Hi, I'd like you to take on a benchtop glue dispenser: a three-axis machine that lays beads on small parts by itself. Small assembly shops keep asking us for one, because by hand the bead wanders. They run the machine themselves and pay for their own repairs, so their fitter should be able to change whatever wears with hand tools and parts that are easy to buy. Plan on 300 a year and a build cost of about €1,600.

It has to work over 300 x 300 x 100 mm. The needle side must carry 3 kg of extra tooling and the work side 10 kg. Top speed should be 999 mm/s in both horizontal directions, and the needle should come back to the same spot within 0.1 mm. The first job is a plastic ring, 93 mm outside, 79.4 mm bore and 8.5 mm high, with a bead round its top. I want at least five rings per loading. Glue comes in 200 ml Euro cartridges: 50 mm across, body 155 mm long, nose M15 x 1.5 and 14 mm long. Shop air is 7 bar at most. One person should swap a cartridge in two minutes.

Bench space is 650 mm wide and 700 mm deep, with 700 mm of height, counting everything that moves or sticks out. Two people carry it in, so keep it under 60 kg. It runs from a 220 V socket and may draw 700 W. The rooms are dry but dusty, and glue will drip on it. When someone hits stop or the power fails, the glue must shut off and the needle may not sink more than 5 mm.

## Design

**What has to move, and how far**

I put rubber buffers just outside the working range, so the strokes are 305 mm sideways, 310 mm fore and aft and 102 mm up and down. The ring's bead is a circle of 86 mm. Three rings side by side at 106 mm pitch put its outermost point at 106 + 43 = 149 mm from the centre, and the needle works to 150. Two such rows, 102 mm apart, give six rings per loading.

I allow 3 kg for table and fixture, so 13 kg moves with a full load. The vertical slide with valve and cartridge is estimated at 1.9 kg; with 3 kg of tooling it hangs with 48 N. The rest of the head adds about 2.7 kg, so 7.6 kg, or 75 N, travels sideways.

**Move the work, not the bridge**

A travelling bridge would leave the work still. But it carries its own beam and posts, roughly 4 kg, besides the 7.6 kg of head. That saves little against 13 kg, and it needs a guide and a belt at each side. I fix the bridge at the rear and move the table fore and aft on one central drive. The table then also comes out to the operator.

A single post with a cantilever arm would be cheaper still. With the head 382 mm out, an upright web of 7 x 75 mm sags 75 × 382³ / (3 × 70,000 × 246,000) = 0.08 mm. Simply supported at both ends over 520 mm, the same web sags 0.013 mm. So there are two posts.

**999 mm/s from a plain stepper**

A ball screw of 10 mm lead would have to turn at about 6,000 rpm, where a stepper has little torque left. A 24-tooth HTD 3M pulley moves its belt 72 mm a turn, so 999 mm/s is 833 rpm. At 6,400 pulses a turn a step is 0.011 mm, and the pulse rate is 89 kHz against the controller's 100.

The NEMA 23 motor holds 1.2 N m, or 105 N at the belt. Wound for 3 A, it would keep about 0.45 N m at 999 mm/s, which is 39 N. That would give 13 kg about 3 m/s², before friction, and reaching 999 mm/s and stopping again would take 333 mm, more than the stroke. So I take the winding for 4 A, which has three quarters of the turns. At that speed the voltage limits the current, and the torque rises to 0.45 × 4 / 3 = 0.6 N m, or 52 N. Then 13 kg needs 250 mm, the table with its fixture alone, 3 kg, 58 mm, and the loaded head 146 mm. There are no gearboxes, servos or encoders; that is where the price aim decides.

The table runs on two MGN15 rails 68 mm apart. With 10 kg at the fixture's side edge, the near rail carries 98 × (163 + 34) / 68 = 284 N. The head has two MGN12 rails 32 mm apart. Even with all 75 N at the needle, 179 mm ahead, the pull on one rail is about 420 N, shared by two blocks. Blocks of these sizes stand several kilonewtons.

**A slide that stays up**

The vertical axis has a 20-tooth pulley. The motor gives 0.85 N m up to 300 rpm, so 89 N at 300 mm/s against the hanging 48 N. A balancing spring would suit only one tool weight. A spring-applied brake of 1 N m on the motor's rear shaft holds 105 N at the belt, whatever is fitted. The motor lies back over the beam, which saves height. The sideways motor sits in the beam's hollow, which saves depth.

Upwards the slide runs at up to 300 mm/s; downwards the controller keeps it to 60. Caught on its way down at 300 mm/s, the fully loaded slide would need about 4 mm to brake. The 1 mm left would allow a delay of 3 ms, too short for such a brake. At 60 mm/s I allow 15 ms, even if the motor lets go at once. The slide then sinks 0.9 + 1.1 = 2 mm before the brake grips, and is falling at 207 mm/s. The brake slows it by (105 - 48) / 4.9 = 11.6 m/s², which takes another 207² / (2 × 11,600) = 1.8 mm, so about 4 mm in all. A full stroke down takes 1.7 s.

**Glue: shut it at the needle**

Releasing the cartridge's air would let the bead trail on. A separate pneumatic valve closes right above the needle, and a short hose joins it to the cartridge. Valve and holder share one 8 mm tool plate. Two dowels bring the valve's bracket back to its place after cleaning.

The holder is an aluminium tube of 55 mm with a 51 mm bore. Under its top thread about 1.4 mm of wall is left, so 7 bar gives 0.7 × 25.5 / 1.4 = 13 MPa. The outlet adapter is a hexagon keyed in the holder's bottom, so the hose stays still while the cartridge is unscrewed.

**Stiff joints, and drips kept out**

The table's bed lies on two steel bars of 40 x 20 mm, 466 mm long. All 13 kg over one bar bends it 127 × 466³ / (48 × 210,000 × 26,700) = 0.05 mm. Aluminium of that section would give 0.14 mm, and the needle's gap over the work would change with the load. Dowels set every joint from bed to beam, so a rebuilt machine comes back square.

A fixed cover lies over the table's drive, and the saddle comes out under its skirts with 1 mm of gap. The sideways drive has a fixed front cover, and the carriage reaches round its top and bottom edges. Drips land on covers, not on rails.

**Three hundred a year**

At this volume eleven aluminium sections pay for their dies and give thirteen pieces: one section serves both sides of the base, and one both posts. Rail seats are milled afterwards, both in one set-up. An extruded face isn't flat enough for guide blocks, so both horizontal carriages come with stock on those seats. Panels are laser-cut sheet, bent where needed. Small brackets are milled from 6061 plate and have no tooling cost. The fixture is phenolic, about half the weight of aluminium and easy to mill again for another part.

Idler, pin, tension block, belt clamp and pad are the same on all three axes. A shop keeps one set of spares.

**Wires, air and the stop button**

One tray carries the 24 V supply, three drivers, the controller and an interface board. The head's leads climb the left post, enter the beam and go on through a cable chain on top of it. The holes on that way pass the sensors' three-way plugs. Air parts sit behind the beam.

The stop button drops the brake and the glue valve at once. The controller halts the slide and ramps the horizontal axes down, and 0.5 s later two relays in series cut the drivers.

**Building and repairing it**

The base frame comes first, then bed, table drive, floor with the wired tray, fascia and rear panel. Left post, beam and right post follow on their dowels, then the head. Post covers and decks go on last, when the leads are in.

Two screws free each deck, which slides out to the rear; a spanner then reaches the table belt's tension screws. The table's motor comes out through a hatch in the floor. Its shaft is clear only when its bottom is 58 mm below the machine's feet, so two wooden beams come in the box, 500 mm long, 120 mm wide and 150 mm high. Two people set the unplugged machine on them, one beam under each side, with the feet in hollows. It stays level, and a hand reaches the hatch from behind. The beams aren't in the model yet. Belts, bearings, guides and motors are catalogue sizes.

**Check against the brief**

- Range: met, 305 x 310 x 102 mm between buffers.
- Extra tooling 3 kg: met for drive and brake, 89 N and 105 N against 48 N. The tool plate has no holes set aside for it; a pattern has to be agreed with the buyer and drawn.
- Work load 10 kg: met for the guides, 284 N against several kilonewtons. The bars give 0.05 mm, but the bed's own bending over the 350 mm between them, and its twist with the load at the fixture's edge, must be worked out before release.
- 999 mm/s: to be tested. With 10 kg aboard, reaching it and stopping again within 300 mm takes 13 × 0.999² / 0.3 = 43 N of the motor's 52 N, which leaves 9 N for friction.
- Return within 0.1 mm: to be tested. Steps are 0.011 mm, but belt stretch adds to that.
- Rings per loading: met, six.
- Cartridge: met, with a 51 mm bore for its 50 mm and 155 mm between floor and squeezed gasket. 7 bar: met for the holder's tube, 13 MPa where 6061-T6 yields at about 240; the seals, the hose and the cartridge itself are to be tested at it.
- Two-minute swap: to be tested. The cap needs about 13 turns, so its air tube must come off first.
- Space: met by the machine itself, about 589 wide, 632 deep and 627 mm high with the slide up and its air tube counted. Plugs and the shop-air hose have to fit in the remaining 61 mm of width and 68 mm of depth; to be tested.
- Under 60 kg: about 50 kg by estimate; to be weighed.
- Power: met. The supply delivers 350 W, and everything runs from it; at 88% efficiency it draws about 400 W.
- Stop or power cut: to be tested, both the glue's shut-off and the sinking, which I estimate at 2 mm from standstill and 4 mm from 60 mm/s downwards. That counts on a brake delay of 15 ms, which has to be measured; above 17 ms the slide would sink more than 5 mm.
- Guarding: missed. Nothing keeps a hand from the table and needle.
- Dust and drips: to be tested. The covers leave running gaps of 1 mm, and the cooling air isn't filtered; its inlet slots need a filter mat.
- Hand tools and common parts: met for belts, guides and motors, missed for the idlers. The idlers' bearings are a common size, but they are pressed in with retaining compound, so a shop without a press changes the whole idler. That and the interface board are our own spares, so the board is a miss too: its relays wear and must go into sockets. Not shown for the glue valve's seals; we must find a valve with a seal kit on sale.
- 300 a year: the processes suit it.
- €1,600: not costed; the parts list has to be priced. Open-loop steppers, belts, extrusions and shared drive pieces serve it.

Weak spots that stay open: without encoders, lost steps go unseen until the next homing, so the controller must home after every loading. The buffers take a homing move or a push by hand, not a run at full speed; they must be sized for 13 kg at 999 mm/s. On the lower buffer the needle clears the fixture by 0.5 mm, but a ring stands 2 mm higher, so only the taught program protects the work; the controller needs a lower limit for each fixture. The machine needs over half a metre behind it to draw a deck. Two people have to lift it onto its beams before the table's motor can be changed. We have to ask the buyer whether his shops can do both.

**Next steps**

The model that follows has neither of these changes yet; both hold up its release.

1. Guard table and needle, which a hand can now reach in motion, with a hood whose door trips the stop. Check its room and the loading time.
2. Use catalogue idlers with their bearings built in, which a shop can buy and change whole, by hand. Check that the vertical slide's guide blocks still pass them, as they only just pass ours.

design.py (build123d, millimetres) builds the pieces and their assembly, and ends with product, the parts list, where each made piece names the folder of its shop programs. Its other words: bodies: what moves as one, the first standing still; joins: how the copies of a body hold; joints: a tree, each at 0 in the pose drawn; stops: copies that meet at the end of a range; loops: pins that close a linkage; couples: gears, screws, belts and cables; cables: drawn only; order: each copy with the way it comes from, and how far; show: about six seconds of the product at work; carries: the load of its use; yearly: how many are made in a year; spec: the ratings, loads, sizes and flows of such a product; drives: what moves each axis; tools: tool points with their payload. Part 1 of 4:

FILE: design.py
"""Benchtop three-axis glue dispenser, 300 x 300 x 100 mm, with cartridge holder and pneumatic valve."""

import math
from collections import defaultdict, namedtuple
from contextlib import contextmanager
from functools import cache

from build123d import *


# ---------------------------------------------------------------- sizes

# Base
HALF_W, BASE_Y0, BASE_Y1 = 260, 48, 578
FOOT_H, FLOOR_T, SHEET, BASE_H = 19, 3, 2, 88
BASE_Z = FOOT_H + FLOOR_T
TOP_Z = BASE_Z + BASE_H
SIDE_W, SIDE_L, T_SLOT_X = 27, BASE_Y1 - BASE_Y0, 15
SIDE_OUTER, SIDE_INNER, SIDE_SOLE = 9, 5, 12  # walls
SLOPE, NOSE_H, RECESS, FASCIA_WALL = 34, 28, 10, 3
FASCIA_PORTS, FASCIA_BOSS = [(43, 83), (5, 49), (5, 31), (15, 4.5)], 8  # the lowest lies 11 ahead of the rocker's live tabs
CHEEK_L, CHEEK_SCREWS = 72, [(62, 23), (62, 68)]
BUTTON_X = [63 + 37.5 * k for k in range(5)]
STOP_X = BUTTON_X.pop(3)
ROCKER_X, SOCKET_X, SWITCH_Z = 186.5, -177, 13.5
SCREWLOCK_AF, SCREWLOCK_H, SCREWLOCK_STUD, SCREWLOCK_THREAD = 5, 6, 6, (2.85, 5, 0.635)  # 4-40 UNC, as on a D-sub plug: diameter, depth, pitch
DECK_T, DECK_Z, DECK_W, DECK_X, DECK_GROOVE, DECK_SEAM = 3, 105, 181, 145, (3, 3.7), 1.1
DECK_FLANGE, DECK_SCREW_X, DECK_SCREW_DROP = 20, 60, 13
CROSS_W, CROSS_H, CROSS_Y, CROSS_PITCH = 40, 20, (120, 470), 20
FRAME_PIN, PLATE_PIN, PIN_SLIP = (5, 12, 7), (4, 10, 5), 0.05  # dowels: diameter, length, depth pressed in
FOOT_X, FOOT_Y, FLOOR_SCREW_Y, FLOOR_Y0 = HALF_W - SIDE_W / 2, (95, 520), (60, 225, 390, 555), 14

# Electrics
TRAY_W, TRAY_L, TRAY_LIP, TRAY_Y, STANDOFF_H = 440, 290, 14, 295, 10
TRAY_Z = FOOT_H + STANDOFF_H
TRAY_SCREWS = [(x, y) for x in (-75, 75) for y in (-138, 138)] + [(-205, -46), (205, -130), (205, 130)]
SUPPLY_AT, CONTROLLER_AT, BOARD_AT = (148, 10), (46, 59), (0, -85)
DRIVERS_AT = {"Y": (-148, -92), "X": (-148, 0), "Z": (-148, 92)}
SUPPLY_HOLES, CONTROLLER_HOLES, DRIVER_HOLES = (50, 150), (132, 60), (112, 0)
BOARD_W, BOARD_L, BOARD_T, D_SUB_SETBACK, D_SUB_AXIS, D_SUB_HOOD = 170, 90, 1.6, 10.89, 6.3, 46  # right-angle D-sub 44, IEC 60807-3
BOARD_SCREWS = [(x, y) for x in (-80, -14, 40, 80) for y in (-40, 40)] + [(-80, 0), (80, 0)]
# The fuse, and the sockets of all leads that come from outside the tray, lie beside the Y bed, under the decks
SOCKETS = {"24 V": (74, -10), "controller": (-47, BOARD_L / 2 - D_SUB_SETBACK), "stop": (68, -40), "solenoid": (-78, 10), "brake": (-78, 21), "fan": (-67, 0),
           **{f"button {k + 1}": (66 + 11 * (k % 2), -23 - 8.5 * (k // 2)) for k in range(4)},
           **{f"{a} power": (-52, -22 + 19 * k) for k, a in enumerate("YXZ")},
           **{f"{a} step": (-31, -14 + 16 * k) for k, a in enumerate("YXZ")},
           **{f"{a} home": (-77, -30 + 10 * k) for k, a in enumerate("YXZ")}}
FILTER_AT, FILTER_HOLES, HATCH, HATCH_AT = (110, 100), (52, 0), (61, 66), (0, 540)
FLOOR_EARTHS = {"inlet": (180, 505), "rear panel": (205, 520), "supply": (200, 130), "fascia": (215, 75)}  # one lead to a stud
FASCIA_EARTH, REAR_EARTH, MAINS_X, CLIP_Y, WASHER_T = (215, 26), (218, 30), 226, (170, 300, 430), 0.8
REAR_Z, INLET_X, FAN_X, VENT_X = 33, 180, -130, 105
INLET_HOLES, FAN_HOLES, REAR_SCREWS = (36, 0), (50, 50), [(13.5, 6), (4.5, 79)]

# Bridge
POST_W, POST_D, POST_H, POST_INNER, POST_OUTER = 27, 90, 374, 5, 3
POST_Y = BASE_Y1 - POST_D
POST_PORTS = (6, 68)
POST_COVER, POST_COVER_AT, POST_COVER_HOLES = (61, 207, 1), (40.5, 193.5), (45, 193)
POST_WINDOW, POST_WINDOW_Y = (36, 179), 44
POST_SCREWS = [(y, z) for y in (510, 567.5) for z in (23, 68)]
POST_PINS = [(500, 80), (567.5, 8)]
CABLE_WAY, CABLE_WAY_TOP, CABLE_WAY_PITCH = (538, 60), 546.5, 18
LOOM_HOLE, LEAD_HOLE, SENSOR_WAY = 22, 15, (12, 13.5)  # each passes a JST XH three-way plug
BEAM_H, BEAM_Z, BEAM_WALL = 75, 358.5, 3

# Each axis has a frame of its own: u across, v along the travel, w along the motor's shaft from its flange.
# Travels run from buffer to buffer; the controller uses the middle 300 x 300 x 100 of them.
HEAD_X, HEAD_Y, HEAD_Z = -110, 470, 356.5
BED_Y, BED_Z, X_MOTOR_Y = 314, 90, 515
Guide = namedtuple("Guide", "rail_w rail_h pitch block_w block_l height holes thread")
MGN12C, MGN15H = Guide(12, 8, 25, 27, 34.7, 13, (20, 15), 3.5), Guide(15, 10, 40, 32, 58.8, 16, (25, 25), 4)
Stage = namedtuple("Stage", "name frame pose travel teeth motor idler guide seat rail_u rail_v rail_l block_v clamp_v")
Y = Stage("Y", Pos(0, BED_Y, BED_Z), pose=-150, travel=(-5, 305), teeth=24, motor=229, idler=-234,
          guide=MGN15H, seat=7, rail_u=34, rail_v=0, rail_l=450, block_v=30, clamp_v=-0.5)
X = Stage("X", Plane((0, X_MOTOR_Y, BEAM_Z), (0, 0, -1), (0, -1, 0)).location, pose=HEAD_X, travel=(-73, 232), teeth=24, motor=209, idler=-245,
          guide=MGN12C, seat=-17, rail_u=16, rail_v=-32, rail_l=400, block_v=24, clamp_v=-0.5)
Z = Stage("Z", Plane((HEAD_X, HEAD_Y, HEAD_Z), (1, 0, 0), (0, -1, 0)).location, pose=-30, travel=(-21, 81), teeth=20, motor=77, idler=-82.5,
          guide=MGN12C, seat=10, rail_u=28, rail_v=0, rail_l=190, block_v=24, clamp_v=-2.5)

# Belt drive, common to the axes
MOTOR_W, MOTOR_L, MOTOR_FLANGE, MOTOR_HOLES, MOTOR_PILOT, SHAFT_D, SHAFT_FLAT = 57, 56, 5, (47.14, 47.14), 38.1, 8, 3.5  # NEMA 23
BRAKE_D, BRAKE_L, BRAKE_SHAFT = 38, 32, 28
BELT_PITCH, BELT_W, BELT_MID, BELT_CORD, BELT_BACK, BELT_TOOTH = 3, 15, 14, 0.38, 0.85, 1.17  # HTD 3M
WEB, SHOULDER, CARRIAGE_W, CARRIAGE_T, CLAMP_GROOVE, BLOCK_GRIP = 4, 1, 23, 10, 4, 5
IDLER_D, IDLER_FLANGE, IDLER_L, IDLER_RIM, IDLER_BORE, BEARING = 19, 24, 19, 1.5, 13, (5, 16, 5)  # with its belt, the idler passes between the Z guide blocks
IDLER_W, IDLER_SEAT = BELT_MID - IDLER_L / 2, BEARING[1] - 0.01  # M7
PIN_SPIGOT, PIN_PLAY, PIN_SUNK, PIN_COLLAR, PIN_JOURNAL, PIN_L, PIN_GROOVE = 6, 0.02, 12, 8, 4.99, 25.6, (4, 0.75)
PIN_SLOT = (15, 9)
TENSION, TENSION_SCREW_U, TENSION_SLOT, JACK_U = (60, 20, 16), 23.5, (10.5, 4.5), 10
CLAMP_L, CLAMP_DEEP, CLAMP_LAND, CLAMP_WING, CLAMP_SHOULDER, CLAMP_TEETH, CLAMP_GAP = 26, 16, 1.1, 3.5, 6, 12, (2, 1.4)
CLAMP_SCREW_U, CLAMP_TAPPED, CLAMP_THROUGH = 13.5, 19, 7
PAD_L, PAD_T, PAD_HEEL, PAD_SCREWS, PAD_SCREW_Z = 37, 3, 7.6, 18, 9.9
BUFFER_H, SPACER_L = 5, 30
FLAG_L, FLAG_FOOT, FLAG_H, FLAG_T, FLAG_GAP, FLAG_HOLES = 43, 10.5, 8, 1, 6.5, [(6.5, 32), (6.5, 39)]
SENSOR_FOOT, SENSOR_HOLES = 2.5, [(-4, -0.75), (4, -0.75)]

# Y axis
BED_L, BED_HALF, BED_WALL, BED_SCREW_U, Y_SEAT_L = 528, 57, 6, 45, 490
Y_COVER_HALF, Y_COVER_TOP, Y_COVER_SKIRT, Y_COVER_T, Y_COVER_PORT = 55, 45, 31, 2.5, (51, 41.5)
Y_COVER_BANDS, Y_COVER_GROOVES = (-38, 0, 38), (3, 7)
END_HALF, END_T, END_H, END_SCREW_U, Y_COVER_RIB = 47, 14, 34, 35, 10.5
END_PLATE_W, END_PLATE_SCREW = 21, (41, 27.5)
SADDLE_L, SADDLE_EAR, SADDLE_TOP, SADDLE_SCREWS = 120, (57, 67), 48, (124, 90)
Y_SENSOR_U, Y_BUFFER, Y_LEAD, BED_PIN_SLOT = -24.5, (22, 28), (-41, -238), 6
TABLE, TABLE_Y = (240, 170, 10), 158
FIXTURE, NEST_PITCH, BOSS_D, GROOVE_D, GROOVE_H, FINGER_SLOT, SLOT_MOUTH = (326, 206, 12), (106, 102), 79, 95, 6.5, 28, 4
FIXTURE_SCREWS, FIXTURE_PINS = (114, 48), (106, 150)
RING_D, RING_H = 93, 8.5

# X axis
BEAM_LIP, BEAM_WEB, BEAM_BACK, BEAM_REAR = 21, 7, X_MOTOR_Y - BASE_Y1, 5
BEAM_PORTS = [(u, w) for u in (-31, 31) for w in (-29, -52.5)]
BEAM_PINS = [(-31.5, -20.5), (31.5, -20.5)]
MOTOR_WINDOW, PLUG_ROOM, LID, LID_HOLES, BEAM_EXIT = 61, 8, (71, 92), (36, 82), -230
BRIDGE, BRIDGE_DECK, BRIDGE_LEG, BRIDGE_HOLES = (62, 80), 5, 9, (47, 71)
X_CARRIAGE_L, X_PLATE, X_NECK, X_EAR = 84, (-4, 5), (31, 34), (31, 39, 31, X_MOTOR_Y - HEAD_Y)
HEAD_SCREWS, BEAM_LIP_T, X_COVER_RIB, X_COVER_RIB_U = (75, 70), 2.5, (5, 10), 25.5
X_COVER_H, COVER_T, COVER_GROOVES, X_COVER_SCREWS = 60, 3, 4, (23, 555)
X_SENSOR_U, X_BUFFER, BRIDGE_BUFFER_W = -23.5, (29.5, 5.5), -3

# Z axis
Z_HALF, Z_L, Z_DEEP, Z_WALL, Z_CAP_T, Z_CAP_SCREW_W = 46, 209, 58, 3, 8, (18, 38)
Z_COVER_W, Z_COVER_BACK, Z_COVER_SCREW_U = 70, 64, 12
Z_CARRIAGE = (84, 81)
EAR_L, EAR_V, EAR_NECK, EAR_HEAD, EAR_TOP, EAR_FOOT, EAR_SCREW_U = 40, 21.5, (36, 40.5), (47, 12), 71, (25.5, 5), 30
Z_SENSOR_U, Z_BUFFER, Z_LEAD = -12, (27, 28), (-26, 50)
Z_END = Z_L / 2 - Z_CAP_T

# Cable chain
LINK_PITCH, LINK_W, LINK_H, LINK_TURN = 20.5, 37, 16, 36
CHAIN_Y, CHAIN_BEND_X, LINKS_FIXED, LINKS_LOW, LINKS_FREE = 556, 104, 12, 2, 14
CHAIN_END_L, CHAIN_END_T, CHAIN_SCREWS, TIE_X = 24, 5, [(16.5, -9), (16.5, 9)], 21.5
BRACKET_W, BRACKET_X = 26, -90
BRACKET_T, BRACKET_TIP, BRACKET_FOOT, BRACKET_SCREWS = 6, 3, 26, [(-7, 19), (7, 19)]

# Tool plate, holder and valve
PLATE_X, PLATE_Z, PLATE_T = (-202, -62), (203, 421), 8
PLATE_Y = HEAD_Y - EAR_TOP - PLATE_T
WINDOW, WINDOW_AT, PLATE_SCREW_U, PLATE_PITCH = 77, (-147.5, 278.5), 41.5, 26
HOLDER_X, HOLDER_Y, HOLDER_Z = -167.5, 356, 327
HOLDER_D, HOLDER_BORE, HOLDER_L, HOLDER_THREAD, BOTTOM_D, BOTTOM_T = 55, 51, 165, 15, 52, 8
BOTTOM_FLANGE, BOTTOM_RELIEF = 2, (50.6, 1.5)
TUBE_GROOVE, TUBE_GROOVE_PITCH, TUBE_GROOVES = (1, 0.4), 2.3, 6
CAP_D, CAP_H, CAP_TOP, BLEED_X = 60, 28, 5.5, 18
# The holder takes the short size of the Euro cartridge: 50 across, bore 47, nose M15 x 1.5
CARTRIDGE_D, CARTRIDGE_BORE, NOSE_D, NOSE_L, PLUNGER_Z = 50, 47, 15, 14, 125
RIM_GASKET, NOSE_GASKET, GASKET_T, GASKET_SQUEEZE = (HOLDER_D, 43), (NOSE_D, 7), 2.5, 0.5
TUBE_L, CAP_THREAD = 158, 18  # the tube ends short, so the cap tightens on the cartridge's rim
ADAPTER_AF, ADAPTER_HEX, ADAPTER_L, ADAPTER_CONE = 22, 20, 41, (12, 8)
ADAPTER_KEYED, KEY_AF, NOSE_RELIEF = 4, 22.3, (15.4, 3)
COLLAR_W, COLLAR_FRONT, COLLAR_T, COLLAR_Z, COLLAR_SCREW_X = 65, 35, 12, 388.5, 25
COLLAR_LUG, COLLAR_SLIT, PINCH_X = (-42, -12), 2.5, -36.5
# The needle reaches 152.5 to either side, and on the lower buffer it stays 0.5 above the fixture
VALVE_X, VALVE_Y, VALVE_Z, VALVE_W, CHAMBER_H, VALVE_H = -79.5, 346, 215.5, 25, 26.5, 73
AIR_PORTS, GLUE_PORT, NEEDLE_L, VALVE_LIFT = (42, 66), 14, 34, 2
VALVE_SCREWS, VALVE_NECK, VALVE_SCREW_SUNK = [(-7, 32), (7, 66)], (12, 6), 8
VALVE_FLANGE, FLANGE_SCREWS, FLANGE_PINS = (-25, 9), [(-19.5, 33), (-19.5, 66)], [(7, 33), (-7, 65)]
FILTER_REG_X, REGULATOR_X, SOLENOID_X, AIR_Y = -276, -180, -90, BASE_Y1 + 16
AIR_LUGS, SOLENOID_HOLES, COIL_LEAD = [(22, -18), (22, 18)], [(-17, 0), (17, 0)], (3, 0)

# ---------------------------------------------------------------- modelling aids

UP, DOWN, LEFT, RIGHT, FRONT, BACK = (0, 0, 1), (0, 0, -1), (-1, 0, 0), (1, 0, 0), (0, -1, 0), (0, 1, 0)
SIDES = (-1, 1)
PITCH = {3: 0.5, 4: 0.7, 5: 0.8, 6: 1.0, 8: 1.25}
CORE = {3: 2.5, 4: 3.3, 5: 4.2, 6: 5.0, 8: 6.8}
CLEAR = {3: 3.4, 4: 4.5, 5: 5.5, 6: 6.6, 8: 9}
HEAD_ROOM = {3: 6.5, 4: 8, 5: 9.5, 6: 11}
Bore = namedtuple("Bore", "at way d depth tap tap_depth sink kind", defaults=(0, 0, 0, "through"))


def grid(pitch, at=(0, 0)):
    """The corners of a rectangular hole pattern; two holes if one pitch is 0."""
    return sorted({(at[0] + i * pitch[0] / 2, at[1] + j * pitch[1] / 2) for i in SIDES for j in SIDES})


def level(points, z):
    return [(x, y, z) for x, y in points]


def moved(points, way, by):
    return [tuple(c + by * w for c, w in zip(p, way)) for p in points]


def drilled(points, way, d, depth, kind="through"):
    return [Bore(p, way, d, depth, kind=kind) for p in points]


def tapped(points, way, m, depth):
    return [Bore(p, way, CORE[m], depth, m, depth) for p in points]


def blind(points, way, m, depth):
    return [Bore(p, way, CORE[m], depth + 3 * PITCH[m], m, depth, kind="blind") for p in points]


def counterbored(points, way, m, depth, sunk):
    return drilled(points, way, CLEAR[m], depth) + drilled(points, way, HEAD_ROOM[m], sunk, "flat")


def countersunk(points, way, m, depth):
    return [Bore(p, way, CLEAR[m], depth, sink=2.24 * m) for p in points]


def pin_seats(points, way, pin):
    """Blind holes that dowels are pressed into."""
    return drilled(points, way, pin[0], pin[2] + 1, "reamed blind")


def pin_holes(points, way, pin, depth, kind="reamed"):
    """Holes that slip over dowels."""
    return drilled(points, way, pin[0] + PIN_SLIP, depth, kind)


def screw_port(at, m, towards):
    """Cuts a C-shaped screw port, open toward an angle, out of the section that is being sketched."""
    with Locations(Pos(*at) * Rot(0, 0, towards)):
        Circle(CORE[m] / 2, mode=Mode.SUBTRACT)
        Rectangle(1.5 * m, m / 2, align=(Align.MIN, Align.CENTER), mode=Mode.SUBTRACT)


def rod(at, way, d, length, mode=Mode.ADD):
    with Locations(Plane(at, z_dir=way)):
        Cylinder(d / 2, length, align=(Align.CENTER, Align.CENTER, Align.MIN), mode=mode)


def block(x, y, z, mode=Mode.ADD):
    """A box between limits; a single number is a width about 0."""
    spans = [sorted(s) if isinstance(s, tuple) else (-s / 2, s / 2) for s in (x, y, z)]
    with Locations(tuple(sum(s) / 2 for s in spans)):
        Box(*(b - a for a, b in spans), mode=mode)


def drill(holes):
    """Cuts a list of holes out of the piece that is being built."""
    cores = [Solid.make_cylinder(h.d / 2, h.depth, Plane(h.at, z_dir=h.way)) for h in holes]
    threads = [Solid.make_cylinder(h.tap / 2, h.tap_depth, Plane(h.at, z_dir=h.way)) for h in holes if h.tap]
    cones = [Solid.make_cone(h.sink / 2, 0, h.sink / 2, Plane(h.at, z_dir=h.way)) for h in holes if h.sink]
    add(cores + threads + cones, mode=Mode.SUBTRACT)


def both_sides(half):
    """An outline from its right half, listed from the bottom up."""
    return [*half, *((-u, w) for u, w in reversed(half))]


def outline(points):
    twice_area = sum(a[0] * b[1] - b[0] * a[1] for a, b in zip(points, [*points[1:], points[0]]))
    return Face(Wire.make_polygon(points if twice_area > 0 else points[::-1]))


def turned(profile):
    """Revolves a list of (radius, z) about Z."""
    revolve(Plane.XZ * outline(profile), Axis.Z)


def hexagon(af, z0, z1, mode=Mode.ADD):
    r = af / math.sqrt(3)
    corners = [(r * math.cos(k * math.pi / 3), r * math.sin(k * math.pi / 3)) for k in range(6)]
    extrude(Pos(0, 0, z0) * outline(corners), z1 - z0, mode=mode)


def profile(section, length):
    """Extrudes a section, drawn in x and z, both ways along Y."""
    extrude(Plane.XZ * section, length / 2, both=True)


def folded(path, t):
    """Section of a sheet that lies on the left of a path of square corners, bent at an inner radius of t."""
    ways = [(Vector(b) - Vector(a)).normalized() for a, b in zip(path, path[1:])]
    lefts = [Vector(-w.Y, w.X) * t for w in ways]
    shifts = [lefts[0], *(a + b for a, b in zip(lefts, lefts[1:])), lefts[-1]]
    other = [tuple(Vector(p) + s)[:2] for p, s in zip(path, shifts)]
    with BuildSketch() as sheet:
        add(outline([*path, *reversed(other)]))
        for k in range(1, len(path) - 1):
            inner, outer = (other[k], path[k]) if ways[k - 1].cross(ways[k]).Z > 0 else (path[k], other[k])
            for corner, radius in ((inner, t), (outer, 2 * t)):
                fillet(sheet.vertices().sort_by_distance((*corner, 0))[0], radius)
    return sheet.sketch


def pitch_radius(teeth):
    return teeth * BELT_PITCH / (2 * math.pi)


def idler_u(stage):
    """The idler stands so that the clamped run of the belt is parallel to the rails."""
    return round(pitch_radius(stage.teeth) - BELT_CORD - BELT_TOOTH - IDLER_D / 2, 1)


def clamp_u(stage):
    return round(pitch_radius(stage.teeth) + BELT_BACK, 1)


def rail_holes(stage):
    count = int((stage.rail_l - 12) // stage.guide.pitch) + 1
    return [(k - (count - 1) / 2) * stage.guide.pitch for k in range(count)]


def rail_screws(stage):
    return [(s * stage.rail_u, stage.rail_v + v) for s in SIDES for v in rail_holes(stage)]


def block_places(stage):
    return grid((2 * stage.rail_u, 2 * stage.block_v))


def block_screws(stage):
    return [p for at in block_places(stage) for p in grid(stage.guide.holes, at)]


def clamp_screws(stage):
    return grid((0, CLAMP_THROUGH if stage is X else CLAMP_TAPPED), (clamp_u(stage) - CLAMP_SCREW_U, stage.clamp_v))


def tension_screws(stage):
    return grid((2 * TENSION_SCREW_U, 0), (idler_u(stage), stage.idler))


def motor_screws(stage):
    return grid(MOTOR_HOLES, (0, stage.motor))


# Where each home sensor stands on its end wall, and its flag on the carriage
CARRIAGE_TOP = CARRIAGE_W + CARRIAGE_T
Y_END = BED_L / 2 - END_T
SENSORS = {"Y": Pos(Y_SENSOR_U, -Y_END, CARRIAGE_TOP), "X": Pos(X_SENSOR_U, -HALF_W, X_PLATE[1]), "Z": Pos(Z_SENSOR_U, Z_END, CARRIAGE_TOP) * Rot(0, 0, 180)}
FLAGS = {s.name: Pos(0, -s.pose - s.travel[s is Z], 0) * SENSORS[s.name] * Pos(0, FLAG_GAP, 0) for s in (Y, X, Z)}


def flag_screws(stage):
    return [tuple((FLAGS[stage.name] * Pos(u, v)).position) for u, v in FLAG_HOLES]


# ---------------------------------------------------------------- base

def side_section(side):
    """The outer face is at x = 0; side is 1 on the right and -1 on the left."""
    low, (deep, wide) = DECK_Z - BASE_Z, DECK_GROOVE
    void = SIDE_W - SIDE_OUTER - SIDE_INNER
    with BuildSketch() as section:
        with Locations((-side * SIDE_W / 2, BASE_H / 2)):
            RectangleRounded(SIDE_W, BASE_H, 0.5)
        for z, high in ((SIDE_SOLE + 13, 26), (60, 32)):
            with Locations((-side * (SIDE_OUTER + void / 2), z)):
                RectangleRounded(void, high, 2, mode=Mode.SUBTRACT)
        with Locations((-side * T_SLOT_X, BASE_H - 4)):
            Rectangle(11, 4, mode=Mode.SUBTRACT)
            Rectangle(6, 4, align=(Align.CENTER, Align.MIN), mode=Mode.SUBTRACT)
        with Locations((-side * SIDE_W, low + wide / 2)):
            Rectangle(2 * deep, wide, mode=Mode.SUBTRACT)
    return section.sketch


CROSS_Z = BED_Z - CROSS_H / 2
CROSS_SCREW_Y = [y + s * CROSS_PITCH / 2 for y in CROSS_Y for s in SIDES]


def side_holes(side):
    inward = (-side, 0, 0)
    face = lambda points: [(0, y - BASE_Y0, z) for y, z in points]
    sole = lambda ys: [(-side * SIDE_W / 2, y - BASE_Y0, 0) for y in ys]
    cross = face((y, CROSS_Z - BASE_Z) for y in CROSS_SCREW_Y)
    return [*drilled(cross, inward, HEAD_ROOM[6], SIDE_OUTER), *drilled(moved(cross, inward, SIDE_W - SIDE_INNER), inward, CLEAR[6], SIDE_INNER),
            *tapped(face(POST_SCREWS), inward, 6, SIDE_OUTER), *tapped(face(CHEEK_SCREWS), inward, 4, SIDE_OUTER),
            *tapped(sole(FLOOR_SCREW_Y), UP, 4, SIDE_SOLE), *tapped(sole(FOOT_Y), UP, 8, SIDE_SOLE + 2),
            *blind([(-side * x, SIDE_L, z) for x, z in REAR_SCREWS], FRONT, 4, 10),
            *pin_seats(face(POST_PINS), inward, FRAME_PIN), *pin_holes(moved(face((y, CROSS_Z - BASE_Z) for y in CROSS_Y), inward, SIDE_W), (side, 0, 0), FRAME_PIN, SIDE_INNER),
            *drilled(face([CABLE_WAY] * (side < 0)), inward, LOOM_HOLE, SIDE_W)]


def side_member(side):
    with BuildPart() as member:
        extrude(Plane.XZ * side_section(side), SIDE_L, BACK)
        drill(side_holes(side))
    return member.part


def make_left_side():
    return side_member(-1)


def make_right_side():
    return side_member(1)


CROSS_L = 2 * (HALF_W - SIDE_W)
BED_PIN = (BED_SCREW_U, 0, CROSS_H / 2)
CROSS_HOLES = [*(h for s in SIDES for h in blind(level(grid((0, CROSS_PITCH), (s * CROSS_L / 2, 0)), 0), (-s, 0, 0), 6, 14)),
               *blind(level(grid((2 * BED_SCREW_U, CROSS_PITCH)), CROSS_H / 2), DOWN, 4, 10),
               *(h for s in SIDES for h in pin_seats([(s * CROSS_L / 2, 0, 0)], (-s, 0, 0), FRAME_PIN)), *pin_seats([BED_PIN], DOWN, PLATE_PIN)]


def make_cross_member():
    with BuildPart() as bar:
        Box(CROSS_L, CROSS_W, CROSS_H)
        drill(CROSS_HOLES)
    return bar.part


def fascia_section():
    knee, chin, t = BASE_H - SLOPE, BASE_H - SLOPE - NOSE_H, FASCIA_WALL
    mitre = t * math.tan(math.radians(22.5))
    with BuildSketch() as section:
        add(outline([(BASE_Y0, BASE_H), (SLOPE, BASE_H), (0, knee), (0, chin), (RECESS, chin), (RECESS, 0), (BASE_Y0, 0), (BASE_Y0, t),
                     (RECESS + t, t), (RECESS + t, chin + t), (t, chin + t), (t, knee - mitre), (SLOPE + mitre, BASE_H - t), (BASE_Y0, BASE_H - t)]))
        with Locations(*FASCIA_PORTS):
            RectangleRounded(FASCIA_BOSS, FASCIA_BOSS, 2)
        for at in FASCIA_PORTS:
            screw_port(at, 4, 0)
    return section.sketch


def on_slope(x):
    return Pos(x, SLOPE / 2, BASE_H - SLOPE / 2) * Rot(45, 0, 0)


INTO_SLOPE = tuple(Vector(0, 1, -1).normalized())
SOCKET_SCREWS = [(SOCKET_X + s * 12.5, RECESS, SWITCH_Z) for s in SIDES]  # D-sub 9, IEC 60807-3
FASCIA_WINDOWS = [(ROCKER_X, 27.4, 13.4), (SOCKET_X, 19.6, 11)]
WINDOW_DEPTH = FASCIA_PORTS[-1][0] + FASCIA_BOSS / 2 - RECESS
FASCIA_HOLES = [*drilled([tuple(on_slope(x).position) for x in BUTTON_X], INTO_SLOPE, 19.2, FASCIA_WALL),
                *drilled([tuple(on_slope(STOP_X).position)], INTO_SLOPE, 16.2, FASCIA_WALL), *tapped(SOCKET_SCREWS, BACK, 3, FASCIA_WALL),
                *drilled([(*FASCIA_EARTH, 0)], UP, 4, FASCIA_WALL),
                *(h for s in SIDES for h in blind([(s * HALF_W, y, z) for y, z in FASCIA_PORTS], (-s, 0, 0), 4, 10))]


def make_fascia():
    with BuildPart() as fascia:
        extrude(Plane.YZ * fascia_section(), HALF_W, both=True)
        with BuildSketch(Plane.XZ.offset(-RECESS)):
            for x, wide, high in FASCIA_WINDOWS:
                with Locations((x, SWITCH_Z)):
                    RectangleRounded(wide, high, 2.2)
        extrude(amount=-WINDOW_DEPTH, mode=Mode.SUBTRACT)
        drill(FASCIA_HOLES)
    return fascia.part


def make_cheek():
    knee, chin = BASE_H - SLOPE, BASE_H - SLOPE - NOSE_H
    with BuildPart() as cheek:
        with BuildSketch():
            add(outline([(CHEEK_L, BASE_H), (SLOPE, BASE_H), (0, knee), (0, chin), (RECESS, chin), (RECESS, 0), (CHEEK_L, 0)]))
            with Locations(*FASCIA_PORTS, *CHEEK_SCREWS):
                Circle(CLEAR[4] / 2, mode=Mode.SUBTRACT)
        extrude(amount=SHEET)
    return cheek.part


STANDOFF_D, CLINCH_D = {3: 4.2, 4: 7.1}, 5.4
FLOOR_Y = (FLOOR_Y0 + BASE_Y1) / 2
FLOOR_SCREWS = [(s * FOOT_X, y) for s in SIDES for y in FLOOR_SCREW_Y]
FEET = [(s * FOOT_X, y) for s in SIDES for y in FOOT_Y]
TRAY_POSTS = [(x, y + TRAY_Y) for x, y in TRAY_SCREWS]
FILTER_STUDS, HATCH_SCREWS = grid(FILTER_HOLES, FILTER_AT), grid(LID_HOLES[::-1], HATCH_AT)
in_floor = lambda points: [(x, y - FLOOR_Y, FLOOR_T) for x, y in points]
FLOOR_HOLES = [*drilled(in_floor(FLOOR_SCREWS), DOWN, CLEAR[4], FLOOR_T), *drilled(in_floor(FEET), DOWN, CLEAR[8], FLOOR_T),
               *drilled(in_floor(TRAY_POSTS), DOWN, STANDOFF_D[4], FLOOR_T), *drilled(in_floor([*FLOOR_EARTHS.values(), *FILTER_STUDS]), DOWN, 4, FLOOR_T),
               *tapped(in_floor(HATCH_SCREWS), DOWN, 3, FLOOR_T)]


def make_floor():
    with BuildPart() as floor:
        with BuildSketch():
            RectangleRounded(2 * HALF_W - 4, BASE_Y1 - FLOOR_Y0, 3)
            with Locations((-80, 90 - FLOOR_Y)), GridLocations(10, 0, 16, 1):
                SlotOverall(50, 4, rotation=90, mode=Mode.SUBTRACT)  # air inlet
            with Locations((HATCH_AT[0], HATCH_AT[1] - FLOOR_Y)):
                RectangleRounded(*HATCH, 4, mode=Mode.SUBTRACT)  # the Y motor comes out through here
        extrude(amount=FLOOR_T)
        drill(FLOOR_HOLES)
    return floor.part


TRAY_PATH = [(-TRAY_W / 2, TRAY_LIP), (-TRAY_W / 2, 0), (TRAY_W / 2, 0), (TRAY_W / 2, TRAY_LIP)]
UNIT_SCREWS = [p for at in DRIVERS_AT.values() for p in grid(DRIVER_HOLES, at)] + grid(CONTROLLER_HOLES[::-1], CONTROLLER_AT)
BOARD_POSTS = [(BOARD_AT[0] + x, BOARD_AT[1] + y) for x, y in BOARD_SCREWS]
TRAY_HOLES = [*drilled(level(TRAY_SCREWS + grid(SUPPLY_HOLES, SUPPLY_AT), SHEET), DOWN, CLEAR[4], SHEET),
              *drilled(level(BOARD_POSTS, SHEET), DOWN, STANDOFF_D[3], SHEET),
              *drilled(level(UNIT_SCREWS, SHEET), DOWN, CLINCH_D, SHEET)]


def make_tray():
    with BuildPart() as tray:
        profile(folded(TRAY_PATH, SHEET), TRAY_L)
        drill(TRAY_HOLES)
    return tray.part


DECK_PATH = [(DECK_SEAM - SIDE_L - SHEET, 0), (0, 0), (0, -DECK_FLANGE)]  # the flange lies outside the rear panel, so two screws free a deck
DECK_HOLES = drilled([(0, s * DECK_SCREW_X, -DECK_SCREW_DROP) for s in SIDES], RIGHT, CLEAR[4], DECK_T)


def make_deck_panel():
    with BuildPart() as deck:
        profile(folded(DECK_PATH, DECK_T), DECK_W)
        for s in SIDES:  # the flange clears the grooved walls
            block((-2 * DECK_T, DECK_T), (s * (DECK_W / 2 - 5), s * DECK_W / 2), 2 * DECK_FLANGE, Mode.SUBTRACT)
        drill(DECK_HOLES)
    return deck.part


REAR_FIXINGS = [(s * (HALF_W - x), z) for s in SIDES for x, z in REAR_SCREWS]
DECK_FIXINGS = [(s * DECK_X + k * DECK_SCREW_X, DECK_Z - DECK_SCREW_DROP - BASE_Z) for s in SIDES for k in SIDES]
REAR_HOLES = [*drilled(level(REAR_FIXINGS + grid(FAN_HOLES, (FAN_X, REAR_Z)), SHEET), DOWN, CLEAR[4], SHEET), *drilled(level(DECK_FIXINGS, SHEET), DOWN, CLINCH_D, SHEET),
              *drilled([(*REAR_EARTH, SHEET)], DOWN, 4, SHEET), *drilled(level(grid(INLET_HOLES, (INLET_X, REAR_Z)), SHEET), DOWN, CLEAR[3], SHEET)]


def make_rear_panel():
    with BuildPart() as panel:
        with BuildSketch():
            RectangleRounded(2 * HALF_W, BASE_H, 1, align=(Align.CENTER, Align.MIN))
            with Locations(*grid((2 * DECK_X, 0), (0, BASE_H))):
                RectangleRounded(DECK_W + 1, 2 * (TOP_Z - DECK_Z + DECK_T), 1, mode=Mode.SUBTRACT)  # the decks slide out through here
            with Locations((INLET_X, REAR_Z)):
                RectangleRounded(27.5, 31.5, 1, mode=Mode.SUBTRACT)  # IEC 60320 C14 inlet with fuse drawer
            for k, length in enumerate((26, 42, 50, 54, 54, 50, 42, 26)):
                with Locations((FAN_X + 7 * (k - 3.5), REAR_Z)):
                    SlotOverall(length, 4, rotation=90, mode=Mode.SUBTRACT)
            with Locations((VENT_X, REAR_Z)), GridLocations(8, 0, 8, 1):
                SlotOverall(44, 4, rotation=90, mode=Mode.SUBTRACT)
        extrude(amount=SHEET)
        drill(REAR_HOLES)
    return panel.part


def make_interface_board():
    with BuildPart() as board:
        with BuildSketch():
            Rectangle(BOARD_W, BOARD_L)
            with Locations(*BOARD_SCREWS, *grid((47.1, 0), SOCKETS["controller"])):  # D-sub shell 3, IEC 60807-3
                Circle(1.6, mode=Mode.SUBTRACT)
        extrude(amount=BOARD_T)
    return board.part


# ---------------------------------------------------------------- pieces that the three drives share

def make_idler():
    r, rim, seat, deep = IDLER_D / 2, IDLER_FLANGE / 2, IDLER_SEAT / 2, BEARING[2]
    half = [(IDLER_BORE / 2, deep), (seat, deep), (seat, 0.3), (seat + 0.3, 0), (rim, 0), (rim, IDLER_RIM), (r, IDLER_RIM)]
    with BuildPart() as idler:
        turned([*half, *((x, IDLER_L - z) for x, z in reversed(half))])
    return idler.part


CLIP_W = IDLER_W + IDLER_L + 0.15  # with end play


def make_idler_pin():
    spigot, collar, journal, groove = (PIN_SPIGOT - PIN_PLAY) / 2, PIN_COLLAR / 2, PIN_JOURNAL / 2, PIN_GROOVE[0] / 2
    with BuildPart() as pin:
        turned([(0, -PIN_SUNK), (spigot - 0.4, -PIN_SUNK), (spigot, 1 - PIN_SUNK), (spigot, 0), (collar, 0), (collar, IDLER_W), (journal, IDLER_W),
                (journal, CLIP_W), (groove, CLIP_W), (groove, CLIP_W + PIN_GROOVE[1]), (journal, CLIP_W + PIN_GROOVE[1]),
                (journal, PIN_L - 0.3), (journal - 0.3, PIN_L), (0, PIN_L)])
    return pin.part


JACK_W = -TENSION[2] / 2
TENSION_HOLES = [*drilled([(0, 0, 0)], DOWN, PIN_SPIGOT, TENSION[2], "reamed"), *tapped([(JACK_U, -TENSION[1] / 2, JACK_W)], BACK, 4, TENSION[1]),
                 *tapped([(0, -TENSION[1] / 2, -PIN_SUNK / 2)], BACK, 4, 8)]


def make_tension_block():
    with BuildPart() as slider:
        with BuildSketch():
            RectangleRounded(*TENSION[:2], 2)
            with Locations(*grid((2 * TENSION_SCREW_U, 0))):
                SlotOverall(*TENSION_SLOT, rotation=90, mode=Mode.SUBTRACT)
        extrude(amount=-TENSION[2])
        drill(TENSION_HOLES)
    return slider.part


CLAMP_TOP, CLAMP_FLOOR = CARRIAGE_W + CLAMP_GROOVE - BELT_MID, -CLAMP_LAND - CLAMP_GAP[1]
CLAMP_H = CLAMP_TOP + BELT_W / 2
on_clamp = lambda pitch: level(grid((0, pitch), (-CLAMP_SCREW_U, 0)), CLAMP_TOP)
PAD_BACK = PAD_T - CLAMP_LAND
pad_screws = lambda x: [(x, s * PAD_SCREWS / 2, PAD_SCREW_Z) for s in SIDES]
CLAMP_HOLES = [*blind(on_clamp(CLAMP_TAPPED), DOWN, 3, 6.5), *drilled(on_clamp(CLAMP_THROUGH), DOWN, CLEAR[3], CLAMP_H),
               *drilled(pad_screws(-CLAMP_LAND), LEFT, CLEAR[3], CLAMP_GAP[1], "flat"), *blind(pad_screws(CLAMP_FLOOR), LEFT, 3, 6.5)]


def make_belt_clamp():
    """Lies inside the loop and takes six teeth of each end of the belt, whose back is at x = 0. The wings are low and thin, to clear the pulleys."""
    with BuildPart() as clamp:
        block((-CLAMP_LAND - CLAMP_DEEP, -CLAMP_LAND), CLAMP_L, (-BELT_W / 2, CLAMP_TOP))
        with BuildSketch(Plane.YZ.offset(-CLAMP_LAND)) as face:
            add(outline(both_sides([(PAD_L / 2, -BELT_W / 2), (PAD_L / 2, CLAMP_SHOULDER), (CLAMP_L / 2, CLAMP_SHOULDER), (CLAMP_L / 2, CLAMP_TOP)])))
            fillet(face.vertices().group_by(Axis.Y)[1].sort_by(Axis.X)[1:3], 3.5)
        extrude(amount=-CLAMP_WING)
        with Locations((-CLAMP_LAND, 0, 0)), GridLocations(0, BELT_PITCH, 1, CLAMP_TEETH):
            Box(2 * CLAMP_GAP[1], CLAMP_GAP[0], 2 * CLAMP_TOP, mode=Mode.SUBTRACT)  # gaps for HTD 3M teeth
        drill(CLAMP_HOLES)
    return clamp.part


PAD_HOLES = drilled(pad_screws(-CLAMP_LAND), RIGHT, CLEAR[3], PAD_T)


def make_belt_pad():
    """Presses the belt's back by 0.13 and keeps its teeth in the gaps. The heel seats on the clamp, so the screws' force bends nothing."""
    with BuildPart() as pad:
        block((-CLAMP_LAND, PAD_BACK), PAD_L, (-BELT_W / 2, CLAMP_TOP))
        block((-CLAMP_LAND, 0), PAD_L, (-BELT_W / 2, PAD_HEEL), Mode.SUBTRACT)
        drill(PAD_HOLES)
    return pad.part


FLAG_PATH = [(-FLAG_T / 2, FLAG_H), (-FLAG_T / 2, 0), (FLAG_FOOT, 0)]


def make_flag():
    with BuildPart() as flag:
        extrude(Plane.XZ * folded(FLAG_PATH, FLAG_T), FLAG_L, BACK)
        drill(drilled(level(FLAG_HOLES, 0), UP, CLEAR[3], FLAG_T))
    return flag.part


def drive_holes(stage):
    """Tapped holes for rails, motor and tension block in the ribs of a bed."""
    top = stage.seat + SHOULDER
    return [*tapped(level(rail_screws(stage), stage.seat), DOWN, 3, stage.seat), *tapped(level(motor_screws(stage) + tension_screws(stage), 0), UP, 4, top)]


def drive_openings(stage):
    with BuildSketch() as openings:
        with Locations((0, stage.motor)):
            Circle((MOTOR_PILOT + 0.1) / 2)
        with Locations((idler_u(stage), stage.idler)):
            SlotOverall(*PIN_SLOT, rotation=90)
    return openings.sketch


def rail_seat(stage, length):
    """One milled floor for both rails, with a shoulder outside each."""
    with BuildSketch(Plane.XY.offset(stage.seat)) as seat:
        with Locations((0, stage.rail_v)):
            RectangleRounded(2 * stage.rail_u + stage.guide.rail_w, length, 6.5)
    return seat.sketch


# ---------------------------------------------------------------- Y axis

def bed_section():
    low, (deep, wide), top, rib = DECK_Z - BED_Z, DECK_GROOVE, TOP_Z - BED_Z, Y.seat + SHOULDER
    return outline(both_sides([(BED_HALF, 0), (BED_HALF, low), (BED_HALF - deep, low), (BED_HALF - deep, low + wide), (BED_HALF, low + wide),
                               (BED_HALF, top), (BED_HALF - BED_WALL, top), (BED_HALF - BED_WALL, rib), (18, rib), (14, WEB)]))


BED_SCREWS = [(s * BED_SCREW_U, y - BED_Y) for s in SIDES for y in CROSS_SCREW_Y]
END_SCREWS = grid((2 * END_SCREW_U, BED_L - END_T))
BED_RIB = Y.seat + SHOULDER
BED_HOLES = [*drive_holes(Y), *counterbored(level(BED_SCREWS, BED_RIB), DOWN, 4, BED_RIB, 4), *tapped(level(END_SCREWS, BED_RIB), DOWN, 4, BED_RIB),
             *drilled([(*Y_LEAD, BED_RIB)], DOWN, LEAD_HOLE, BED_RIB), *pin_holes([(BED_SCREW_U, CROSS_Y[0] - BED_Y, BED_RIB)], DOWN, PLATE_PIN, BED_RIB)]
BED_SLOT_AT = (BED_SCREW_U, CROSS_Y[1] - BED_Y)


def make_y_bed():
    with BuildPart() as bed:
        profile(bed_section(), BED_L)
        extrude(rail_seat(Y, Y_SEAT_L), SHOULDER, mode=Mode.SUBTRACT)
        extrude(drive_openings(Y), BED_RIB, mode=Mode.SUBTRACT)
        with BuildSketch(), Locations(BED_SLOT_AT):
            SlotOverall(BED_PIN_SLOT, PLATE_PIN[0] + PIN_SLIP, rotation=90)  # for the rear dowel
        extrude(amount=BED_RIB, mode=Mode.SUBTRACT)
        drill(BED_HOLES)
    return bed.part


def y_cover_section():
    half, top, t = Y_COVER_HALF, Y_COVER_TOP, Y_COVER_T
    with BuildSketch() as section:
        add(outline(both_sides([(half - 7.5, top - t), (half - 7.5, top - Y_COVER_RIB), (half - t, top - Y_COVER_RIB), (half - t, Y_COVER_SKIRT), (half, Y_COVER_SKIRT), (half, top)])))
        fillet(section.vertices().group_by(Axis.Y)[-1], 1.5)
        for at, towards in zip(both_sides([Y_COVER_PORT]), (180, 0)):
            screw_port(at, 3, towards)
        with Locations(*((u, top) for u in Y_COVER_BANDS)), GridLocations(Y_COVER_GROOVES[0], 0, Y_COVER_GROOVES[1], 1):
            Rectangle(0.6, 0.6, rotation=45, mode=Mode.SUBTRACT)
    return section.sketch


Y_COVER_HOLES = [h for s in SIDES for h in blind([(u, s * BED_L / 2, w) for u, w in both_sides([Y_COVER_PORT])], (0, -s, 0), 3, 8)]


def make_y_cover():
    with BuildPart() as cover:
        profile(y_cover_section(), BED_L)
        drill(Y_COVER_HOLES)
    return cover.part


END_HOLES = [*counterbored(level(grid((2 * END_SCREW_U, 0)), END_H), DOWN, 4, END_H, 5),
             *tapped([(u, END_T / 2, w - BED_RIB) for u, w in [*both_sides([END_PLATE_SCREW]), Y_BUFFER]], FRONT, 4, END_T),
             *blind([(Y_SENSOR_U + u, END_T / 2, CARRIAGE_TOP + w - BED_RIB) for u, w in SENSOR_HOLES], FRONT, 3, 7)]


def make_y_end_block():
    with BuildPart() as end:
        block(2 * END_HALF, END_T, (0, END_H))
        chamfer(end.edges().filter_by(Axis.Y), 1)
        drill(END_HOLES)
    return end.part


def make_y_end_plate():
    with BuildPart() as plate:
        with BuildSketch():
            RectangleRounded(2 * Y_COVER_HALF, Y_COVER_TOP - END_PLATE_W, 1.5, align=(Align.CENTER, Align.MIN))
            for (u, w), m in ((END_PLATE_SCREW, 4), (Y_COVER_PORT, 3)):
                with Locations(*both_sides([(u, w - END_PLATE_W)])):
                    Circle(CLEAR[m] / 2, mode=Mode.SUBTRACT)
        extrude(amount=SHEET)
    return plate.part


def carriage_holes(stage):
    """For the guide blocks, belt clamp and flag of the saddle and the Z carriage."""
    return [*counterbored(level(block_screws(stage), CARRIAGE_TOP), DOWN, 3, CARRIAGE_T, CARRIAGE_T - BLOCK_GRIP),
            *counterbored(level(clamp_screws(stage), CARRIAGE_TOP), DOWN, 3, CARRIAGE_T, 3.5), *tapped(flag_screws(stage), DOWN, 3, CARRIAGE_T)]


def saddle_section(stock=0):
    """As extruded, it has stock on the blocks' seats and on the ears, which is faced off."""
    (inner, outer), wing, seat, top = SADDLE_EAR, Y_COVER_SKIRT - 1, CARRIAGE_W - stock, SADDLE_TOP + stock
    return outline(both_sides([(17, CARRIAGE_W + CLAMP_GROOVE), (17, seat), (outer, seat), (outer, top), (inner, top), (inner, wing), (51, wing), (51, CARRIAGE_TOP)]))


SADDLE_HOLES = [*carriage_holes(Y), *blind(level(grid(SADDLE_SCREWS), SADDLE_TOP), DOWN, 5, 13),
                *drilled(level(grid((SADDLE_SCREWS[0], 0)), SADDLE_TOP), DOWN, 4, 6, "reamed blind")]


def make_saddle():
    with BuildPart() as saddle:
        profile(saddle_section(), SADDLE_L)
        drill(SADDLE_HOLES)
    return saddle.part


SADDLE_AT = (0, BED_Y + Y.pose - TABLE_Y)
TABLE_HOLES = [*counterbored(level(grid(SADDLE_SCREWS, SADDLE_AT), TABLE[2]), DOWN, 5, TABLE[2], 5.5),
               *tapped(level(grid(FIXTURE_SCREWS) + grid((200, 150)) + grid((200, 50)), TABLE[2]), DOWN, 5, TABLE[2]),
               *drilled(level(grid((SADDLE_SCREWS[0], 0), SADDLE_AT), TABLE[2]), DOWN, 4.05, TABLE[2], "reamed"),
               *drilled(level(grid(FIXTURE_PINS)[::3], TABLE[2]), DOWN, 5, TABLE[2], "reamed")]


def make_table_plate():
    with BuildPart() as table:
        with BuildSketch():
            RectangleRounded(*TABLE[:2], 5)
        extrude(amount=TABLE[2])
        drill(TABLE_HOLES)
    return table.part


FIXTURE_HOLES = [*counterbored(level(grid(FIXTURE_SCREWS), FIXTURE[2]), DOWN, 5, FIXTURE[2], 5),
                 *drilled(level(grid(FIXTURE_PINS)[::3], 0), UP, 5.1, 7, "flat")]


def make_fixture():
    floor = FIXTURE[2] - GROOVE_H
    with BuildPart() as fixture:
        with BuildSketch():
            RectangleRounded(*FIXTURE[:2], 5)
        extrude(amount=floor)
        with BuildSketch(Plane.XY.offset(floor)) as lands:
            RectangleRounded(*FIXTURE[:2], 5)
            with GridLocations(NEST_PITCH[0], 0, 3, 1):
                Rectangle(FINGER_SLOT, FIXTURE[1], mode=Mode.SUBTRACT)
            with GridLocations(0, NEST_PITCH[1], 1, 2):
                Rectangle(FIXTURE[0], FINGER_SLOT, mode=Mode.SUBTRACT)
            fillet([v for v in lands.vertices(Select.ALL) if sum(abs(c) > size / 2 - 6 for c, size in zip(v, FIXTURE[:2])) == 1], SLOT_MOUTH)
            with GridLocations(*NEST_PITCH, 3, 2):
                Circle(GROOVE_D / 2, mode=Mode.SUBTRACT)
                Circle(BOSS_D / 2)
        extrude(amount=GROOVE_H)
        drill(FIXTURE_HOLES)
    return fixture.part


# ---------------------------------------------------------------- bridge and X axis

def post_section(side):
    """The inner face is at x = 0 and the front at y = 0."""
    void, ports = POST_W - POST_INNER - POST_OUTER, [(side * POST_W / 2, y) for y in POST_PORTS]
    with BuildSketch() as section:
        with Locations((side * POST_W / 2, POST_D / 2)):
            RectangleRounded(POST_W, POST_D, 1)
        for y0, y1 in ((6, 66), (70, 85)):
            with Locations((side * (POST_INNER + void / 2), (y0 + y1) / 2)):
                RectangleRounded(void, y1 - y0, 0.5, mode=Mode.SUBTRACT)
        with Locations(*ports):
            RectangleRounded(9, 8, 1)
        for at in ports:
            screw_port(at, 4, 90)
        with Locations((0, 73), (side * POST_W, 73)):
            Rectangle(1.2, 1.2, rotation=45, mode=Mode.SUBTRACT)
    return section.sketch


def post_holes(side):
    outward, middle = (side, 0, 0), BEAM_Z - BASE_Z
    at_beam = lambda points: [(0, X_MOTOR_Y - w - POST_Y, middle - u) for u, w in points]
    access = lambda points, m: drilled(moved(points, outward, POST_W), (-side, 0, 0), HEAD_ROOM[m], POST_OUTER)
    at_base = lambda points: [(0, y - POST_Y, z) for y, z in points]
    bolts, rebate = at_beam(BEAM_PORTS) + at_base(POST_SCREWS), POST_COVER[2]
    holes = [*drilled(bolts, outward, CLEAR[6], POST_INNER), *access(bolts, 6), *blind([(side * POST_W / 2, y, POST_H) for y in POST_PORTS], DOWN, 4, 10),
             *blind([(side * (X_COVER_SCREWS[1] / 2 - HALF_W), 0, middle + s * X_COVER_SCREWS[0] / 2) for s in SIDES], BACK, 3, 6),
             *pin_holes(at_beam(BEAM_PINS) + at_base(POST_PINS), outward, FRAME_PIN, POST_INNER),
             *tapped([(side * rebate, y, z) for y, z in grid(POST_COVER_HOLES, POST_COVER_AT)], outward, 3, POST_INNER - rebate)]
    if side < 0:  # cable ways, jack screw, buffer and home sensor
        jack = at_beam([(idler_u(X) + JACK_U, JACK_W)])
        holes += [*drilled(at_base([CABLE_WAY]), outward, LOOM_HOLE, POST_INNER),
                  *drilled(at_base(grid((0, CABLE_WAY_PITCH), (CABLE_WAY_TOP, middle))), outward, LEAD_HOLE, POST_INNER),
                  *drilled(at_beam([(X_SENSOR_U, SENSOR_WAY[1])]), outward, SENSOR_WAY[0], POST_INNER),
                  *drilled(jack, outward, CLEAR[4], POST_INNER), *access(jack, 4), *tapped(at_beam([X_BUFFER]), outward, 4, POST_INNER),
                  *tapped(at_beam((X_SENSOR_U + u, X_PLATE[1] + w) for u, w in SENSOR_HOLES), outward, 3, POST_INNER)]
    return holes

def post_openings():
    """The rebate for the cover on the inner face, and the window behind it through which the leads are laid in."""
    with BuildSketch(Plane.YZ) as rebate, Locations(POST_COVER_AT):
        RectangleRounded(POST_COVER[0] + 0.6, POST_COVER[1] + 0.6, 4.5)
    with BuildSketch(Plane.YZ) as window, Locations((POST_WINDOW_Y, POST_COVER_AT[1])):
        RectangleRounded(*POST_WINDOW, 6)
    return rebate.sketch, window.sketch


def post(side):
    with BuildPart() as upright:
        extrude(post_section(side), POST_H)
        for opening, depth in zip(post_openings(), (POST_COVER[2], POST_INNER)):
            extrude(opening, depth, (side, 0, 0), mode=Mode.SUBTRACT)
        drill(post_holes(side))
    return upright.part


def make_left_post():
    return post(-1)


def make_right_post():
    return post(1)


def make_post_cover():
    with BuildPart() as cover:
        with BuildSketch():
            RectangleRounded(*POST_COVER[:2], 4.5)
            with Locations(*grid(POST_COVER_HOLES)):
                Circle(CLEAR[3] / 2, mode=Mode.SUBTRACT)
        extrude(amount=POST_COVER[2])
    return cover.part


def make_post_cap():
    with BuildPart() as cap:
        with BuildSketch():
            RectangleRounded(POST_W, POST_D, 1, align=(Align.CENTER, Align.MIN))
            with Locations(*((0, y) for y in POST_PORTS)):
                Circle(CLEAR[4] / 2, mode=Mode.SUBTRACT)
        extrude(amount=SHEET)
    return cap.part


BEAM_FACE = X.seat + SHOULDER


def beam_section():
    outer, inner, boss = BEAM_H / 2, BEAM_H / 2 - BEAM_WALL, 26.6
    with BuildSketch() as section:
        add(outline(both_sides([(outer, BEAM_BACK), (outer, BEAM_LIP), (outer - BEAM_LIP_T, BEAM_LIP), (outer - BEAM_LIP_T, BEAM_FACE)])))
        add(outline(both_sides([(boss, BEAM_BACK + BEAM_REAR), (boss, -47), (inner, -47), (inner, -34.5), (boss, -34.5), (boss, BEAM_FACE - BEAM_WEB)])), mode=Mode.SUBTRACT)
        fillet(section.vertices(), 1)
        for u, w in BEAM_PORTS:
            screw_port((u, w), 6, 180 * (u > 0))
    return section.sketch


CHAIN_START = CHAIN_BEND_X - LINKS_LOW * LINK_PITCH
CHAIN_ANCHOR = [(CHAIN_START - LINKS_FIXED * LINK_PITCH - x, CHAIN_Y + y) for x, y in CHAIN_SCREWS]
LID_V = X.motor - PLUG_ROOM / 2
BEAM_HOLES = [*tapped(level(rail_screws(X), X.seat), DOWN, 3, BEAM_WEB - SHOULDER),
              *tapped(level(tension_screws(X) + grid(BRIDGE_HOLES, (0, X.motor)), BEAM_FACE), DOWN, 4, BEAM_WEB),
              *(h for s in SIDES for h in blind([(u, s * HALF_W, w) for u, w in BEAM_PORTS], (0, -s, 0), 6, 13)),
              *(h for s in SIDES for h in pin_seats([(u, s * HALF_W, w) for u, w in BEAM_PINS], (0, -s, 0), FRAME_PIN)),
              *blind([(-BEAM_H / 2, x, X_MOTOR_Y - y) for x, y in CHAIN_ANCHOR], RIGHT, 3, 6),
              *drilled([(-BEAM_H / 2, BEAM_EXIT, X_MOTOR_Y - CHAIN_Y)], RIGHT, LEAD_HOLE, 14),
              *tapped(level(grid(LID_HOLES, (0, LID_V)) + [(-z, SOLENOID_X + x) for x, z in SOLENOID_HOLES], BEAM_BACK), UP, 3, BEAM_REAR),
              *tapped([(-z, at + x, BEAM_BACK) for at in (FILTER_REG_X, REGULATOR_X) for x, z in AIR_LUGS], UP, 4, BEAM_REAR),
              *drilled([(*COIL_LEAD, BEAM_BACK)], UP, LEAD_HOLE, BEAM_REAR)]
X_SEAT_L, PLUG_DEPTH = X.rail_l + 14, 25


def make_beam():
    with BuildPart() as beam:
        profile(beam_section(), 2 * HALF_W)
        extrude(rail_seat(X, X_SEAT_L), SHOULDER, mode=Mode.SUBTRACT)
        for v, length, depth in ((X.motor, MOTOR_WINDOW, BEAM_FACE - BEAM_BACK), (LID_V, MOTOR_WINDOW + PLUG_ROOM, PLUG_DEPTH)):
            with BuildSketch(Plane.XY.offset(BEAM_BACK)), Locations((0, v)):
                RectangleRounded(MOTOR_WINDOW, length, 8.5)
            extrude(amount=depth, mode=Mode.SUBTRACT)
        drill(BEAM_HOLES)
    return beam.part


def make_motor_lid():
    with BuildPart() as lid:
        with BuildSketch():
            RectangleRounded(*LID, 4)
            with GridLocations(0, 8, 1, 7):
                SlotOverall(44, 4, mode=Mode.SUBTRACT)
            with Locations(*grid(LID_HOLES)):
                Circle(CLEAR[3] / 2, mode=Mode.SUBTRACT)
        extrude(amount=SHEET)
    return lid.part


MOUNT_HOLES = [*tapped(level(grid(MOTOR_HOLES), BRIDGE_DECK), DOWN, 4, BRIDGE_DECK), *drilled(level(grid(BRIDGE_HOLES), BRIDGE_DECK), DOWN, CLEAR[4], BRIDGE_DECK - BEAM_FACE),
               *tapped([(0, -BRIDGE[1] / 2, BRIDGE_BUFFER_W)], BACK, 4, BRIDGE_LEG)]


def make_motor_mount():
    with BuildPart() as mount:
        block(*BRIDGE, (BEAM_FACE, BRIDGE_DECK))
        chamfer(mount.edges().filter_by(Axis.Z), 1)
        block(BRIDGE[0], BRIDGE[1] - 2 * BRIDGE_LEG, (BEAM_FACE, 0), Mode.SUBTRACT)
        Hole((MOTOR_PILOT + 0.1) / 2)
        drill(MOUNT_HOLES)
    return mount.part


def x_carriage_section(stock=0):
    """As extruded, it has stock on the blocks' seats and on the ears, which is faced off."""
    (back, front), (n0, n1), (e0, e1, w0, w1) = X_PLATE, X_NECK, X_EAR
    half = [(n1, back - stock), (n1, w0 - 3), (e1, w0), (e1, w1 + stock), (e0, w1 + stock), (n0, front)]
    g0, g1, floor = clamp_u(X) - CLAMP_LAND - CLAMP_DEEP - 0.3, clamp_u(X) + PAD_BACK + 2.5, front - CLAMP_GROOVE
    return outline([*half, (g1, front), (g1, floor), (g0, floor), (g0, front), *both_sides(half)[len(half):]])


X_CARRIAGE_T = X_PLATE[1] - X_PLATE[0]
